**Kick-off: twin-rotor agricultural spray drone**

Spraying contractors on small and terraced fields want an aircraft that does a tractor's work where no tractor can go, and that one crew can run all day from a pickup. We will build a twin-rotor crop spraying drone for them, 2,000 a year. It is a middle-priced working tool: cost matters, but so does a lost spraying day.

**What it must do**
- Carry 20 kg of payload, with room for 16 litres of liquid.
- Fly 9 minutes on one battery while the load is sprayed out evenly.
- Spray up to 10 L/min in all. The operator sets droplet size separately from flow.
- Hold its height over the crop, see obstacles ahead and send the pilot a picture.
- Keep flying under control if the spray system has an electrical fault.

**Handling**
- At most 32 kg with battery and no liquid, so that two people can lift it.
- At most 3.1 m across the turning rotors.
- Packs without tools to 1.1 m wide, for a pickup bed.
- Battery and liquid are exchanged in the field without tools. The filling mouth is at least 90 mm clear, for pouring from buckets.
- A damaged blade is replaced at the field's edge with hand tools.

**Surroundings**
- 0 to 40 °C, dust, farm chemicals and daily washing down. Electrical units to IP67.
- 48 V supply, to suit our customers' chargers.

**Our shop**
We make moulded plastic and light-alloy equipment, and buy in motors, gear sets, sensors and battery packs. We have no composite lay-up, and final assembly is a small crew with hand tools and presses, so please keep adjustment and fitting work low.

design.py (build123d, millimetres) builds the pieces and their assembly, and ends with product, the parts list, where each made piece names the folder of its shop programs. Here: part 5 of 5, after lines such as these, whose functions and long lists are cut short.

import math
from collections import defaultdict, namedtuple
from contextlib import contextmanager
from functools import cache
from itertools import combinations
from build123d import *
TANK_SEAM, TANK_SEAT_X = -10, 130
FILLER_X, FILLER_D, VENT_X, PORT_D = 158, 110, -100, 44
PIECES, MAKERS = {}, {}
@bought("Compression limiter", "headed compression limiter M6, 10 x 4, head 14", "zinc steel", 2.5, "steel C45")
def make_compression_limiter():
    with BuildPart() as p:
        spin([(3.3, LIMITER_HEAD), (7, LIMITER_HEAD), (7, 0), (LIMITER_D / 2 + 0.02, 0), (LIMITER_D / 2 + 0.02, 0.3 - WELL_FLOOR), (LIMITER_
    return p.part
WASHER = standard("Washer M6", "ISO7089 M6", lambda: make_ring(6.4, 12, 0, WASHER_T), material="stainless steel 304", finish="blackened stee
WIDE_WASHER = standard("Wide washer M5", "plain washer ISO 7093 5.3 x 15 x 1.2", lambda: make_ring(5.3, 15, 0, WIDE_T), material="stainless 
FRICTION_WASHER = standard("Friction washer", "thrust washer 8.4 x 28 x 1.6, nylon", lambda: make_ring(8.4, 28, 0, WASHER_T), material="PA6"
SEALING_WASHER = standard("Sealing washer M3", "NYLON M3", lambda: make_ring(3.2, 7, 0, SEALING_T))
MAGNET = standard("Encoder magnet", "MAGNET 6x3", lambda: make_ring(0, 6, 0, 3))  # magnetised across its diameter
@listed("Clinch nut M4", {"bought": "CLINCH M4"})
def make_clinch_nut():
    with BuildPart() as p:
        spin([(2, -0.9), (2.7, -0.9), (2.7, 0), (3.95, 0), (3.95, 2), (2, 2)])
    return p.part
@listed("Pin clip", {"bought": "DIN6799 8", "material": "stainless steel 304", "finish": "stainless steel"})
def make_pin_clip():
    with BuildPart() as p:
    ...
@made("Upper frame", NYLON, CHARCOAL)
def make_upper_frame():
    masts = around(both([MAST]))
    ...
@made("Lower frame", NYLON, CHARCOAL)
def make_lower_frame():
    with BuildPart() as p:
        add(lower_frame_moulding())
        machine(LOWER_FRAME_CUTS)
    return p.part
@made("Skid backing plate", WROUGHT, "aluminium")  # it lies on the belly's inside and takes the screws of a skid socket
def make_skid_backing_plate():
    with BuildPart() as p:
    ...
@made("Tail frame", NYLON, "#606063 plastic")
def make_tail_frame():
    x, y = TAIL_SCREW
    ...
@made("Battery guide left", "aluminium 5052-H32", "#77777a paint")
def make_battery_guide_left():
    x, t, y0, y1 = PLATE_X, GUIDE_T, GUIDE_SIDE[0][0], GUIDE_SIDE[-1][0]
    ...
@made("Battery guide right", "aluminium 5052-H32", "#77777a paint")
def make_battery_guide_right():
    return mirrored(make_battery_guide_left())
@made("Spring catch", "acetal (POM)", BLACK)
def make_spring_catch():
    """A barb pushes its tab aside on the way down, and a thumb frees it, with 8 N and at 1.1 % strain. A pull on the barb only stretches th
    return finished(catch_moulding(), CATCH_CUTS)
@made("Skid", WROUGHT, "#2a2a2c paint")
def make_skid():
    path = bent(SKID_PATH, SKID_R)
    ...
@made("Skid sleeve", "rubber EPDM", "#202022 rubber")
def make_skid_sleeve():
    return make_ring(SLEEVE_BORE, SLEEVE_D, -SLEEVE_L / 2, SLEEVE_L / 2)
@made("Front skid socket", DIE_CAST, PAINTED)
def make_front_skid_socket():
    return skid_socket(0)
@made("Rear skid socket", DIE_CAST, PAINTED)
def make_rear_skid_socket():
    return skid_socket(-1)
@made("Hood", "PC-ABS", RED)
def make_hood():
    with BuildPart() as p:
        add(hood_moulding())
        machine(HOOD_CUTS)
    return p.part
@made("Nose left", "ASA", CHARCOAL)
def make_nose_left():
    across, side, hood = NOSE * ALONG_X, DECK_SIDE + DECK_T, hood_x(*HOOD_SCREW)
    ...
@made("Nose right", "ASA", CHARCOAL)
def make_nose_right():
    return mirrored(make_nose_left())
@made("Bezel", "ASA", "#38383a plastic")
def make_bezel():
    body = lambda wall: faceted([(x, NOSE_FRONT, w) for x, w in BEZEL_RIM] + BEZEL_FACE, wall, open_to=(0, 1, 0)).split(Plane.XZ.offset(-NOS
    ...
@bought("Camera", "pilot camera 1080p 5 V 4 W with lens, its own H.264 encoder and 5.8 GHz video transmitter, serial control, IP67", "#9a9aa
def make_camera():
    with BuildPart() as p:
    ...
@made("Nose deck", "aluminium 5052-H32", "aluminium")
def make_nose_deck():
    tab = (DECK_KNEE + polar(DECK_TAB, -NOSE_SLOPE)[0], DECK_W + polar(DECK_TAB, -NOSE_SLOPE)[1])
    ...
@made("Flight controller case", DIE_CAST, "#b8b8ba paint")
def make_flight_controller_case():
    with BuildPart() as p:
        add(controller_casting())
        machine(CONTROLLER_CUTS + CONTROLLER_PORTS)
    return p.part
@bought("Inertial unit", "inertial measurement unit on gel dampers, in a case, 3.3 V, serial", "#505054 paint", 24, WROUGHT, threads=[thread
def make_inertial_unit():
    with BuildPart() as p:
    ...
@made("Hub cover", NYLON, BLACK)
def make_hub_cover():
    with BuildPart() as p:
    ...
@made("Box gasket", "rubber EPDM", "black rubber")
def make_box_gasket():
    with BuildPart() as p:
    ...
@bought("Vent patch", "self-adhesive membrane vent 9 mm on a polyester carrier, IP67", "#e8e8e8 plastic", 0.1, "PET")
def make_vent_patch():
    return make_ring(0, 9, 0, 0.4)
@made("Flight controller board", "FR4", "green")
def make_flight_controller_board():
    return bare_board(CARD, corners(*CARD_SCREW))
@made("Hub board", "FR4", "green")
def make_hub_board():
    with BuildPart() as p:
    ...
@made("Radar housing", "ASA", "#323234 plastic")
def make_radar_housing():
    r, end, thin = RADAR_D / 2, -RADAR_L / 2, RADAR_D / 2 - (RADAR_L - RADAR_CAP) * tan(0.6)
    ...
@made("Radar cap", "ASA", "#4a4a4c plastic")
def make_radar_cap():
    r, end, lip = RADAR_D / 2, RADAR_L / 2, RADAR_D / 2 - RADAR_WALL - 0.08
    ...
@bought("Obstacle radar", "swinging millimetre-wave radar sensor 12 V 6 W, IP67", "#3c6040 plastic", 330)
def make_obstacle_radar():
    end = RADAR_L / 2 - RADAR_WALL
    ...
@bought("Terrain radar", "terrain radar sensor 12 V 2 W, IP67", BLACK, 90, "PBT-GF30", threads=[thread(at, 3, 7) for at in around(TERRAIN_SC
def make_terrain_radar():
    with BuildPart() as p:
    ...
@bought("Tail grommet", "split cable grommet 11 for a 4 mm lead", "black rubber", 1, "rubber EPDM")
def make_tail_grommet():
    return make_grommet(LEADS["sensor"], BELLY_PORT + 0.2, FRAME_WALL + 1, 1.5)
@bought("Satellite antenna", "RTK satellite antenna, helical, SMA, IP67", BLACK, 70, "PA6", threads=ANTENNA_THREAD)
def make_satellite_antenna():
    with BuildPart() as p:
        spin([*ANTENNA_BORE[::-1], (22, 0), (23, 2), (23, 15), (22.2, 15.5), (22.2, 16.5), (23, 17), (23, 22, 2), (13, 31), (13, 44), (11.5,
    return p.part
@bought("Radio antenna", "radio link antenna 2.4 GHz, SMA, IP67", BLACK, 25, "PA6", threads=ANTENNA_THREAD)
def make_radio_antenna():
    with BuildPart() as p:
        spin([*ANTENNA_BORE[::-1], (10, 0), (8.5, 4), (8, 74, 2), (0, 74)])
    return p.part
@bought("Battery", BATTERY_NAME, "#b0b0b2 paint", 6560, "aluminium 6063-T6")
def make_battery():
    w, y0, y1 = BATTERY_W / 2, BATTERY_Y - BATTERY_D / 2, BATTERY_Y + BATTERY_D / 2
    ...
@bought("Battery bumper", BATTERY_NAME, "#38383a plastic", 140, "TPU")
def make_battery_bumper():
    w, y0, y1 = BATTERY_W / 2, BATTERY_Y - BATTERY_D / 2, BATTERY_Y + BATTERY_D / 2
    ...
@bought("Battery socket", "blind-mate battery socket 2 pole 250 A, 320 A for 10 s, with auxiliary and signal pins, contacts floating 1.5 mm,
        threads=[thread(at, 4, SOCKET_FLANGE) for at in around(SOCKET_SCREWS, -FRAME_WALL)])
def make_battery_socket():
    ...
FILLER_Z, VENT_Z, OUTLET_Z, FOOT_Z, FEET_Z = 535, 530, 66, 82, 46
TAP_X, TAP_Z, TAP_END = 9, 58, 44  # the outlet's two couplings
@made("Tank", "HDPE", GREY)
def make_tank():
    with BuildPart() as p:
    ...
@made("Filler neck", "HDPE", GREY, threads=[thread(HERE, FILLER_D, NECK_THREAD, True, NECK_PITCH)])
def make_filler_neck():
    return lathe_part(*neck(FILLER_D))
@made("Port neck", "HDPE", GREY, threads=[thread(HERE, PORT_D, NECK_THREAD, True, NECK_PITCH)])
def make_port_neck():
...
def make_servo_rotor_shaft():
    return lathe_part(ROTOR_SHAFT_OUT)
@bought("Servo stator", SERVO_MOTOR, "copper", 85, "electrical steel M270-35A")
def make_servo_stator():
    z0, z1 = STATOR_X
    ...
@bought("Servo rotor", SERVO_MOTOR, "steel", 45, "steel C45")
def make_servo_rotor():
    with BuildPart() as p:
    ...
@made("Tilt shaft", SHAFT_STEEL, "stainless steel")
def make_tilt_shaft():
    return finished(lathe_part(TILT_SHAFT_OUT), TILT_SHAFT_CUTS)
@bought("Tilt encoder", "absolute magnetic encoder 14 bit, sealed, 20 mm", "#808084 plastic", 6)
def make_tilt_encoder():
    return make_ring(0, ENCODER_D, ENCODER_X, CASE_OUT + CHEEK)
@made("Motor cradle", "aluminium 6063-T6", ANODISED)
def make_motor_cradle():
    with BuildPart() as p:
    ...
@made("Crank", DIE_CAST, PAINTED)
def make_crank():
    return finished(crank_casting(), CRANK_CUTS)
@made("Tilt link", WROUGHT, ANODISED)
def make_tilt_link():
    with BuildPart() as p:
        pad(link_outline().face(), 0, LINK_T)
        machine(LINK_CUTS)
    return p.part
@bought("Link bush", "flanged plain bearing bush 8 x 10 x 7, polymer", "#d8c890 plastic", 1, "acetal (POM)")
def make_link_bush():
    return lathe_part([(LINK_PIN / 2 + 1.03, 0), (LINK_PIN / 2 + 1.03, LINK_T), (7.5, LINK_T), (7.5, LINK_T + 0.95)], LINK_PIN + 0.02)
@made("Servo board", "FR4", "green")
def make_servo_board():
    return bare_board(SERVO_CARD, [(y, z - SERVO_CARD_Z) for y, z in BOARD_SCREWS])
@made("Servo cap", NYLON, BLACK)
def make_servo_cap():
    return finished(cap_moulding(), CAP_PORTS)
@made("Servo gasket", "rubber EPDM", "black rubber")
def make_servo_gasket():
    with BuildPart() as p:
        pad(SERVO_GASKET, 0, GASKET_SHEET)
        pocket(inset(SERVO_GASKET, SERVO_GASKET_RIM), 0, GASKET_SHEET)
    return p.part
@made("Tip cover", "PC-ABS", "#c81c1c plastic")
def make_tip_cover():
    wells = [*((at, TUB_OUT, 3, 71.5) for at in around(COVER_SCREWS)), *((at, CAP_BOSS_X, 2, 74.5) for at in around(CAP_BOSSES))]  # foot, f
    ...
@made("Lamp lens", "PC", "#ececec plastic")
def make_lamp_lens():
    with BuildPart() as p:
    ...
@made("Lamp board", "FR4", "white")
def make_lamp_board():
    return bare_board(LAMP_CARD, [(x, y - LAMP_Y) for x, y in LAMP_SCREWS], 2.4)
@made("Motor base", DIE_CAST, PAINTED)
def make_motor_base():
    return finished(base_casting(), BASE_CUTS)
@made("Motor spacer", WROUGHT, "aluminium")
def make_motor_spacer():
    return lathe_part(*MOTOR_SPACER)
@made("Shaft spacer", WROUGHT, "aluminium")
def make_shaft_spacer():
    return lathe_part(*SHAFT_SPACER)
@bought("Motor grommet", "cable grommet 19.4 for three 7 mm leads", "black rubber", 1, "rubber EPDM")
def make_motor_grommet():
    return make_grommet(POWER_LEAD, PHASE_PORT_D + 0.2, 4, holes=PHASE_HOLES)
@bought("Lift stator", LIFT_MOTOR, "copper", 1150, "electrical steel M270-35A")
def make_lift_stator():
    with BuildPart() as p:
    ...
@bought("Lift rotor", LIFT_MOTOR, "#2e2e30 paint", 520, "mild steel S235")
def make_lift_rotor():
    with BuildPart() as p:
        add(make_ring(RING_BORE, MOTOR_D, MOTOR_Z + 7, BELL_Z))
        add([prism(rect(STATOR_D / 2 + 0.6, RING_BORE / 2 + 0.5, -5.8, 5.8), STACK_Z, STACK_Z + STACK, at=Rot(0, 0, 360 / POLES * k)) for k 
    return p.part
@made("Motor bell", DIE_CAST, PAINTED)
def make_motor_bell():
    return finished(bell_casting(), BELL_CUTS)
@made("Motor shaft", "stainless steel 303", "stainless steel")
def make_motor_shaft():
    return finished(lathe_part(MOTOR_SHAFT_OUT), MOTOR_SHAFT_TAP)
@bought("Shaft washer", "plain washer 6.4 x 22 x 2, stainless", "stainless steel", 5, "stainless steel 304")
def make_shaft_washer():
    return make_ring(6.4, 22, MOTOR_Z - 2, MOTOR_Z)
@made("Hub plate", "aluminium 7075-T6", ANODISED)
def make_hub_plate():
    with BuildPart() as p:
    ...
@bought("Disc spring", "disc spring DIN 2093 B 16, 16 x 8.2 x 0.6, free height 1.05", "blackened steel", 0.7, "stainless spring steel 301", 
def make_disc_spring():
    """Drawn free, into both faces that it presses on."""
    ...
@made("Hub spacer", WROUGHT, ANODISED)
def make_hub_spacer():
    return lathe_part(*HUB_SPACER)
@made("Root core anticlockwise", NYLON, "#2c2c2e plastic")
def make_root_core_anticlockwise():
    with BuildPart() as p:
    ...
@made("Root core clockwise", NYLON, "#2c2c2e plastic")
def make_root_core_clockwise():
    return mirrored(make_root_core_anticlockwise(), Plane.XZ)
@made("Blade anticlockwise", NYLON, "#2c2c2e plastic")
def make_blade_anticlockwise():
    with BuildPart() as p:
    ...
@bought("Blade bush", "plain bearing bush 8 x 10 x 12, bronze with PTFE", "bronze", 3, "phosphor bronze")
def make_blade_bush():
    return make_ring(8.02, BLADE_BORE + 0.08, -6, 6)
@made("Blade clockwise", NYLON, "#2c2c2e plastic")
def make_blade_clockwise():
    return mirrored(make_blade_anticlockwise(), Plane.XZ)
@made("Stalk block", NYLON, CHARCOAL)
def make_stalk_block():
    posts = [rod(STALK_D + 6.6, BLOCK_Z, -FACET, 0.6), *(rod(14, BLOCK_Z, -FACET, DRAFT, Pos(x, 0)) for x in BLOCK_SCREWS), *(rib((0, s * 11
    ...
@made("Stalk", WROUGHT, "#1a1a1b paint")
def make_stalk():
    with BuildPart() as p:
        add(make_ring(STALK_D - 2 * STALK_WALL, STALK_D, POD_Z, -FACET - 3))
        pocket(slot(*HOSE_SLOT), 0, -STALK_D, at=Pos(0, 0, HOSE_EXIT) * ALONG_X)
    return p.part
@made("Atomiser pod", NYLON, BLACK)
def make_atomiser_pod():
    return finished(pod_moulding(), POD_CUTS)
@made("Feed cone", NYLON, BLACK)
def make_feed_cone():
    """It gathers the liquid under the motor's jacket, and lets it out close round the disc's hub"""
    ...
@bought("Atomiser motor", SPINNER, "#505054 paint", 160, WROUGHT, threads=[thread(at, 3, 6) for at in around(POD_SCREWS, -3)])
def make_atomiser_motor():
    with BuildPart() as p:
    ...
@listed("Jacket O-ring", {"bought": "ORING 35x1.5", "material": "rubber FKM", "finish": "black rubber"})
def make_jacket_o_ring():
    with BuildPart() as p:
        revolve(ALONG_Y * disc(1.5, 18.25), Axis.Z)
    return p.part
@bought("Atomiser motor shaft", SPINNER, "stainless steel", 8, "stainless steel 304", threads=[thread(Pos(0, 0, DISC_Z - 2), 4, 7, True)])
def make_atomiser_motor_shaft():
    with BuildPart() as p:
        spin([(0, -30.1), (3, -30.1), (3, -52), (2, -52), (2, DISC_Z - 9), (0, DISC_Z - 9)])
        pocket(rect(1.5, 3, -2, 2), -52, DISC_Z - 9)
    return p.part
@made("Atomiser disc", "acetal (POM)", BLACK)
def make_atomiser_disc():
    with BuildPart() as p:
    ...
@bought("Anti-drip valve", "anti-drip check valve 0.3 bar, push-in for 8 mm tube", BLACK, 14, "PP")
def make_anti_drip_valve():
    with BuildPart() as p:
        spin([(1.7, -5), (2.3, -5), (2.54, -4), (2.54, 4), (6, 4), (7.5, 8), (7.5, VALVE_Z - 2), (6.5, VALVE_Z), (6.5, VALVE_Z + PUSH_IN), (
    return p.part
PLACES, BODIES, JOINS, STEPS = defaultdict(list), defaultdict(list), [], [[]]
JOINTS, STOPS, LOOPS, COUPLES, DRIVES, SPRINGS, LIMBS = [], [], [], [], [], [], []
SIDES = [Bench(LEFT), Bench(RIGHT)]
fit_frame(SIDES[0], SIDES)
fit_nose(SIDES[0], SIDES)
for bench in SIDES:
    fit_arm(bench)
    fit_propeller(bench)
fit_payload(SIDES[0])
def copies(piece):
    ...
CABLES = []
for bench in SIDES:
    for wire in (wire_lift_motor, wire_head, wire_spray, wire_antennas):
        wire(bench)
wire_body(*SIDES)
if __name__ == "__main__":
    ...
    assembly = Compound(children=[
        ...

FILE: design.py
        *copies("Flight controller board"),  # Flight controller board
        *copies("Hub board"),  # Hub board
        *copies("Radar housing"),  # Radar housing
        *copies("Radar cap"),  # Radar cap
        *copies("Tank"),  # Tank
        *copies("Filler neck"),  # Filler neck
        *copies("Port neck"),  # Port neck
        *copies("Cap seal"),  # Cap seal
        *copies("Tank foot"),  # Tank foot
        *copies("Pump housing"),  # Pump housing
        *copies("Pump cover"),  # Pump cover
        *copies("Pump spider"),  # Pump spider
        *copies("Pump roller"),  # Pump roller
        *copies("Root fitting left"),  # Root fitting left
        *copies("Root fitting right"),  # Root fitting right
        *copies("Coupling holder"),  # Coupling holder
        *copies("Arm fitting left"),  # Arm fitting left
        *copies("Arm fitting right"),  # Arm fitting right
        *copies("Hinge pin"),  # Hinge pin
        *copies("Latch lever"),  # Latch lever
        *copies("Latch spring"),  # Latch spring
        *copies("Arm tube"),  # Arm tube
        *copies("Speed controller case"),  # Speed controller case
        *copies("Speed controller floor"),  # Speed controller floor
        *copies("Controller clamp rear"),  # Controller clamp rear
        *copies("Controller clamp front"),  # Controller clamp front
        *copies("Tip clamp left"),  # Tip clamp left
        *copies("Tip clamp right"),  # Tip clamp right
        *copies("Servo case"),  # Servo case
        *copies("Inner cheek"),  # Inner cheek
        *copies("Outer cheek"),  # Outer cheek
        *copies("Output shaft"),  # Output shaft
        *copies("Output spacer"),  # Output spacer
        *copies("Servo rotor shaft"),  # Servo rotor shaft
        *copies("Tilt shaft"),  # Tilt shaft
        *copies("Motor cradle"),  # Motor cradle
        *copies("Crank"),  # Crank
        *copies("Tilt link"),  # Tilt link
        *copies("Servo board"),  # Servo board
        *copies("Servo cap"),  # Servo cap
        *copies("Servo gasket"),  # Servo gasket
        *copies("Tip cover"),  # Tip cover
        *copies("Lamp lens"),  # Lamp lens
        *copies("Lamp board"),  # Lamp board
        *copies("Motor base"),  # Motor base
        *copies("Motor spacer"),  # Motor spacer
        *copies("Shaft spacer"),  # Shaft spacer
        *copies("Motor bell"),  # Motor bell
        *copies("Motor shaft"),  # Motor shaft
        *copies("Hub plate"),  # Hub plate
        *copies("Hub spacer"),  # Hub spacer
        *copies("Root core anticlockwise"),  # Root core anticlockwise
        *copies("Root core clockwise"),  # Root core clockwise
        *copies("Blade anticlockwise"),  # Blade anticlockwise
        *copies("Blade clockwise"),  # Blade clockwise
        *copies("Stalk block"),  # Stalk block
        *copies("Stalk"),  # Stalk
        *copies("Atomiser pod"),  # Atomiser pod
        *copies("Feed cone"),  # Feed cone
        *copies("Atomiser disc"),  # Atomiser disc
        *copies("Compression limiter"),  # Compression limiter
        *copies("Washer M6"),  # Washer M6
        *copies("Wide washer M5"),  # Wide washer M5
        *copies("Friction washer"),  # Friction washer
        *copies("Sealing washer M3"),  # Sealing washer M3
        *copies("Encoder magnet"),  # Encoder magnet
        *copies("Clinch nut M4"),  # Clinch nut M4
        *copies("Pin clip"),  # Pin clip
        *copies("Camera"),  # Camera
        *copies("Inertial unit"),  # Inertial unit
        *copies("Vent patch"),  # Vent patch
        *copies("Obstacle radar"),  # Obstacle radar
        *copies("Terrain radar"),  # Terrain radar
        *copies("Tail grommet"),  # Tail grommet
        *copies("Satellite antenna"),  # Satellite antenna
        *copies("Radio antenna"),  # Radio antenna
        *copies("Battery"),  # Battery
        *copies("Battery bumper"),  # Battery bumper
        *copies("Battery socket"),  # Battery socket
        *copies("Filler cap"),  # Filler cap
        *copies("Level sensor"),  # Level sensor
        *copies("Sensor nut"),  # Sensor nut
        *copies("Outlet valve"),  # Outlet valve
        *copies("Pump motor"),  # Pump motor
        *copies("Pump motor shaft"),  # Pump motor shaft
        *copies("Pump tube"),  # Pump tube
        *copies("Suction elbow"),  # Suction elbow
        *copies("Delivery elbow"),  # Delivery elbow
        *copies("Roller bush"),  # Roller bush
        *copies("Root grommet"),  # Root grommet
        *copies("Latch pin"),  # Latch pin
        *copies("Lock screw"),  # Lock screw
        *copies("Hinge bush"),  # Hinge bush
        *copies("Phase grommet"),  # Phase grommet
        *copies("Arm grommet"),  # Arm grommet
        *copies("Speed controller"),  # Speed controller
        *copies("Gap pad"),  # Gap pad
        *copies("Stalk grommet"),  # Stalk grommet
        *copies("Shaft seal"),  # Shaft seal
        *copies("Lead grommet"),  # Lead grommet
        *copies("Flexspline"),  # Flexspline
        *copies("Circular spline"),  # Circular spline
        *copies("Wave generator"),  # Wave generator
        *copies("Servo stator"),  # Servo stator
        *copies("Servo rotor"),  # Servo rotor
        *copies("Tilt encoder"),  # Tilt encoder
        *copies("Link bush"),  # Link bush
        *copies("Motor grommet"),  # Motor grommet
        *copies("Lift stator"),  # Lift stator
        *copies("Lift rotor"),  # Lift rotor
        *copies("Shaft washer"),  # Shaft washer
        *copies("Blade bush"),  # Blade bush
        *copies("Disc spring"),  # Disc spring
        *copies("Atomiser motor"),  # Atomiser motor
        *copies("Atomiser motor shaft"),  # Atomiser motor shaft
        *copies("Jacket O-ring"),  # Jacket O-ring
        *copies("Anti-drip valve"),  # Anti-drip valve
        *copies("Insert M5"),  # Insert M5
        *copies("Coax socket"),  # Coax socket
        *copies("Socket nut SMA"),  # Socket nut SMA
        *copies("Button screw M5x40, thread lock"),  # Button screw M5x40, thread lock
        *copies("Lock nut M5"),  # Lock nut M5
        *copies("Button screw M5x14, thread lock"),  # Button screw M5x14, thread lock
        *copies("Tapping screw 4.2x13"),  # Tapping screw 4.2x13
        *copies("Button screw M5x10, nylon patch"),  # Button screw M5x10, nylon patch
        *copies("Button screw M3x8, nylon patch"),  # Button screw M3x8, nylon patch
        *copies("Tapping screw 2.9x9.5"),  # Tapping screw 2.9x9.5
        *copies("Power coupling"),  # Power coupling
        *copies("Atomiser coupling"),  # Atomiser coupling
        *copies("Servo coupling"),  # Servo coupling
        *copies("Hose coupling"),  # Hose coupling
        *copies("Insert M6"),  # Insert M6
        *copies("Tapping screw 3.5x13"),  # Tapping screw 3.5x13
        *copies("Cap screw M6x20, thread lock"),  # Cap screw M6x20, thread lock
        *copies("Cap screw M5x12, thread lock"),  # Cap screw M5x12, thread lock
        *copies("Button screw M3x6, nylon patch"),  # Button screw M3x6, nylon patch
        *copies("Camera socket"),  # Camera socket
        *copies("Socket nut M8"),  # Socket nut M8
        *copies("Cap screw M3x6, thread lock"),  # Cap screw M3x6, thread lock
        *copies("Flight supply socket"),  # Flight supply socket
        *copies("Socket nut M12"),  # Socket nut M12
        *copies("Spray supply socket"),  # Spray supply socket
        *copies("Atomiser socket"),  # Atomiser socket
        *copies("Servo socket"),  # Servo socket
        *copies("Pump socket"),  # Pump socket
        *copies("Sensor socket"),  # Sensor socket
        *copies("Radar socket"),  # Radar socket
        *copies("Tapping screw 2.9x8"),  # Tapping screw 2.9x8
        *copies("Cap screw M4x14, thread lock"),  # Cap screw M4x14, thread lock
        *copies("Sensor plug"),  # Sensor plug
        *copies("Radar plug"),  # Radar plug
        *copies("Pump plug"),  # Pump plug
        *copies("Servo plug"),  # Servo plug
        *copies("Atomiser plug"),  # Atomiser plug
        *copies("Flight supply plug"),  # Flight supply plug
        *copies("Spray supply plug"),  # Spray supply plug
        *copies("Coax plug"),  # Coax plug
        *copies("Camera plug"),  # Camera plug
        *copies("Button screw M4x8, nylon patch"),  # Button screw M4x8, nylon patch
        *copies("Black button screw M5x10, thread lock"),  # Black button screw M5x10, thread lock
        *copies("Bearing 6001 inner ring"),  # Bearing 6001 inner ring
        *copies("Bearing 6001 outer ring"),  # Bearing 6001 outer ring
        *copies("Bearing 684 inner ring"),  # Bearing 684 inner ring
        *copies("Bearing 684 outer ring"),  # Bearing 684 outer ring
        *copies("Cap screw M4x8, thread lock"),  # Cap screw M4x8, thread lock
        *copies("Button screw M4x12, nylon patch"),  # Button screw M4x12, nylon patch
        *copies("Cap screw M3x12, thread lock"),  # Cap screw M3x12, thread lock
        *copies("Bearing 686 inner ring"),  # Bearing 686 inner ring
        *copies("Bearing 686 outer ring"),  # Bearing 686 outer ring
        *copies("Bearing 6003 inner ring"),  # Bearing 6003 inner ring
        *copies("Bearing 6003 outer ring"),  # Bearing 6003 outer ring
        *copies("Button screw M6x12, thread lock"),  # Button screw M6x12, thread lock
        *copies("Cap screw M5x14, thread lock"),  # Cap screw M5x14, thread lock
        *copies("Spring pin 4x24"),  # Spring pin 4x24
        *copies("Bearing 6901 inner ring"),  # Bearing 6901 inner ring
        *copies("Bearing 6901 outer ring"),  # Bearing 6901 outer ring
        *copies("Wave washer 23.6"),  # Wave washer 23.6
        *copies("Wave washer 12.6"),  # Wave washer 12.6
        *copies("Cable seal 5"),  # Cable seal 5
        *copies("Cable seal 3"),  # Cable seal 3
        *copies("Cable seal 2"),  # Cable seal 2
        *copies("Button screw M3x16, nylon patch"),  # Button screw M3x16, nylon patch
        *copies("Spring pin 4x22"),  # Spring pin 4x22
        *copies("Shoulder screw 8x16, thread lock"),  # Shoulder screw 8x16, thread lock
        *copies("Button screw M6x16, thread lock"),  # Button screw M6x16, thread lock
        *copies("Tapping screw 2.2x6.5"),  # Tapping screw 2.2x6.5
        *copies("Button screw M3x12, nylon patch"),  # Button screw M3x12, nylon patch
        *copies("Lock nut M3"),  # Lock nut M3
        *copies("Lock nut M4"),  # Lock nut M4
        *copies("Shoulder screw 8x25, thread lock"),  # Shoulder screw 8x25, thread lock
        *copies("Lock nut M6"),  # Lock nut M6
        *copies("Button screw M5x35, thread lock"),  # Button screw M5x35, thread lock
    ])

    spin_up = lambda turns: {"left rotor": 360 * turns, "right rotor": 360 * turns}
    product = {
        "name": "Twin-rotor agricultural spray drone",
        "yearly": 2000,
        "pieces": {name: entry for name, entry in PIECES.items() if PLACES[name]},
        "bodies": BODIES,
        "joins": JOINS,
        "joints": JOINTS,
        "stops": STOPS,
        "loops": LOOPS,
        "couples": COUPLES,
        "springs": SPRINGS,
        "limbs": LIMBS,
        "drives": DRIVES,
        "balances": True,  # it flies
        "tools": [{"on": "Tank-1", "at": [0, -35, 330], "payload_kg": 20}],
        # Rails
        #   48 V, 130 A in hover at the budgeted mass and 145 A at the estimated one, 320 A for seconds: battery (own protection and precharge switch) -> socket -> two 10 mm2 leads an arm, with couplings at the fold -> speed controller -> three phase leads -> lift motor
        #   48 V flight supply, 5 A of 10: the pack's first auxiliary output -> socket -> lead -> hub board -> a 4 A fuse and a lead for each servo board; a 1 A fuse and a 12 V converter -> flight controller; another 1 A fuse and 12 V converter -> both radars
        #   48 V spray supply, 17 A of 30: the pack's second auxiliary output -> socket -> lead -> hub board -> fuses of 12 A for each atomiser and 6.3 A for each pump (a driver in each motor);
        #       a 1 A fuse and a 12 V converter -> level sensor
        #   5 V and 3.3 V: converters on the flight controller board -> camera (fused); inertial unit, antennas
        #   12 V and 3.3 V: converters on each servo board -> gate drivers and lamp (fused); microcontroller and encoders
        #   servo lead (48 V, CAN) -> servo board -> bridge -> servo motor; rotor encoder on the board; tilt encoder and lamp by short leads; a branch of the lead takes CAN to the speed controller
        #   Three CAN buses: battery, servos and speed controllers on the first; pumps, atomisers and level sensor on the second; both radars on the third, so that a fault in the spray system or a radar's lead leaves the flight controls alone
        #       each has 60 ohm: a 120 ohm resistor on each servo board for the first, and one each on hub board and flight controller board for each of the others
        #   Stop: the battery's switch cuts every rail; the radio's motor stop disarms the speed controllers over CAN. No joint has a brake.
        "cables": CABLES,
        "order": STEPS[0],
        "show": [
            {"move": {**spin_up(2)}, "seconds": 1.2},
            {"move": {**spin_up(5), "left tilt servo": 24, "right tilt servo": 24, "left pump": 540, "right pump": 540, "left atomiser": 2160, "right atomiser": 2160}, "seconds": 1.5, "steady": True},
            {"move": {**spin_up(8), "left tilt servo": -20, "right tilt servo": 24, "left pump": 1080, "right pump": 1080, "left atomiser": 4320, "right atomiser": 4320}, "seconds": 1.5, "steady": True},
            {"move": {**spin_up(10), "left tilt servo": 0, "right tilt servo": 0}, "seconds": 1.2},
        ],
        # The mass is an estimate, with leads, hoses and the battery in and the tank empty; the power is the mean at that mass while 20 kg are sprayed out.
        # IP67 holds for each electric unit, not for the shells, which drain: the boards lie under gaskets, the lamp's is varnished, and the machined faces of each servo's case take liquid gasket, which no step lists
        # The flow is listed as far as the tank's outlet; from there it runs through hose, pump, hose and anti-drip valve onto each disc, 5 L/min a side
        "spec": {"grams": 31900, "volts": 48, "watts": 6060, "run_hours": 0.15, "ip": 67, "use": "aircraft, outdoor", "celsius": [0, 40],
                 "flows": [{"of": "water", "bar": 0.05, "in": [FILLER_X, TANK_SEAM, FILLER_Z - 30], "out": [TAP_X, TANK_SEAM - TAP_END + 2, TAP_Z], "bore": 6}]},
    }
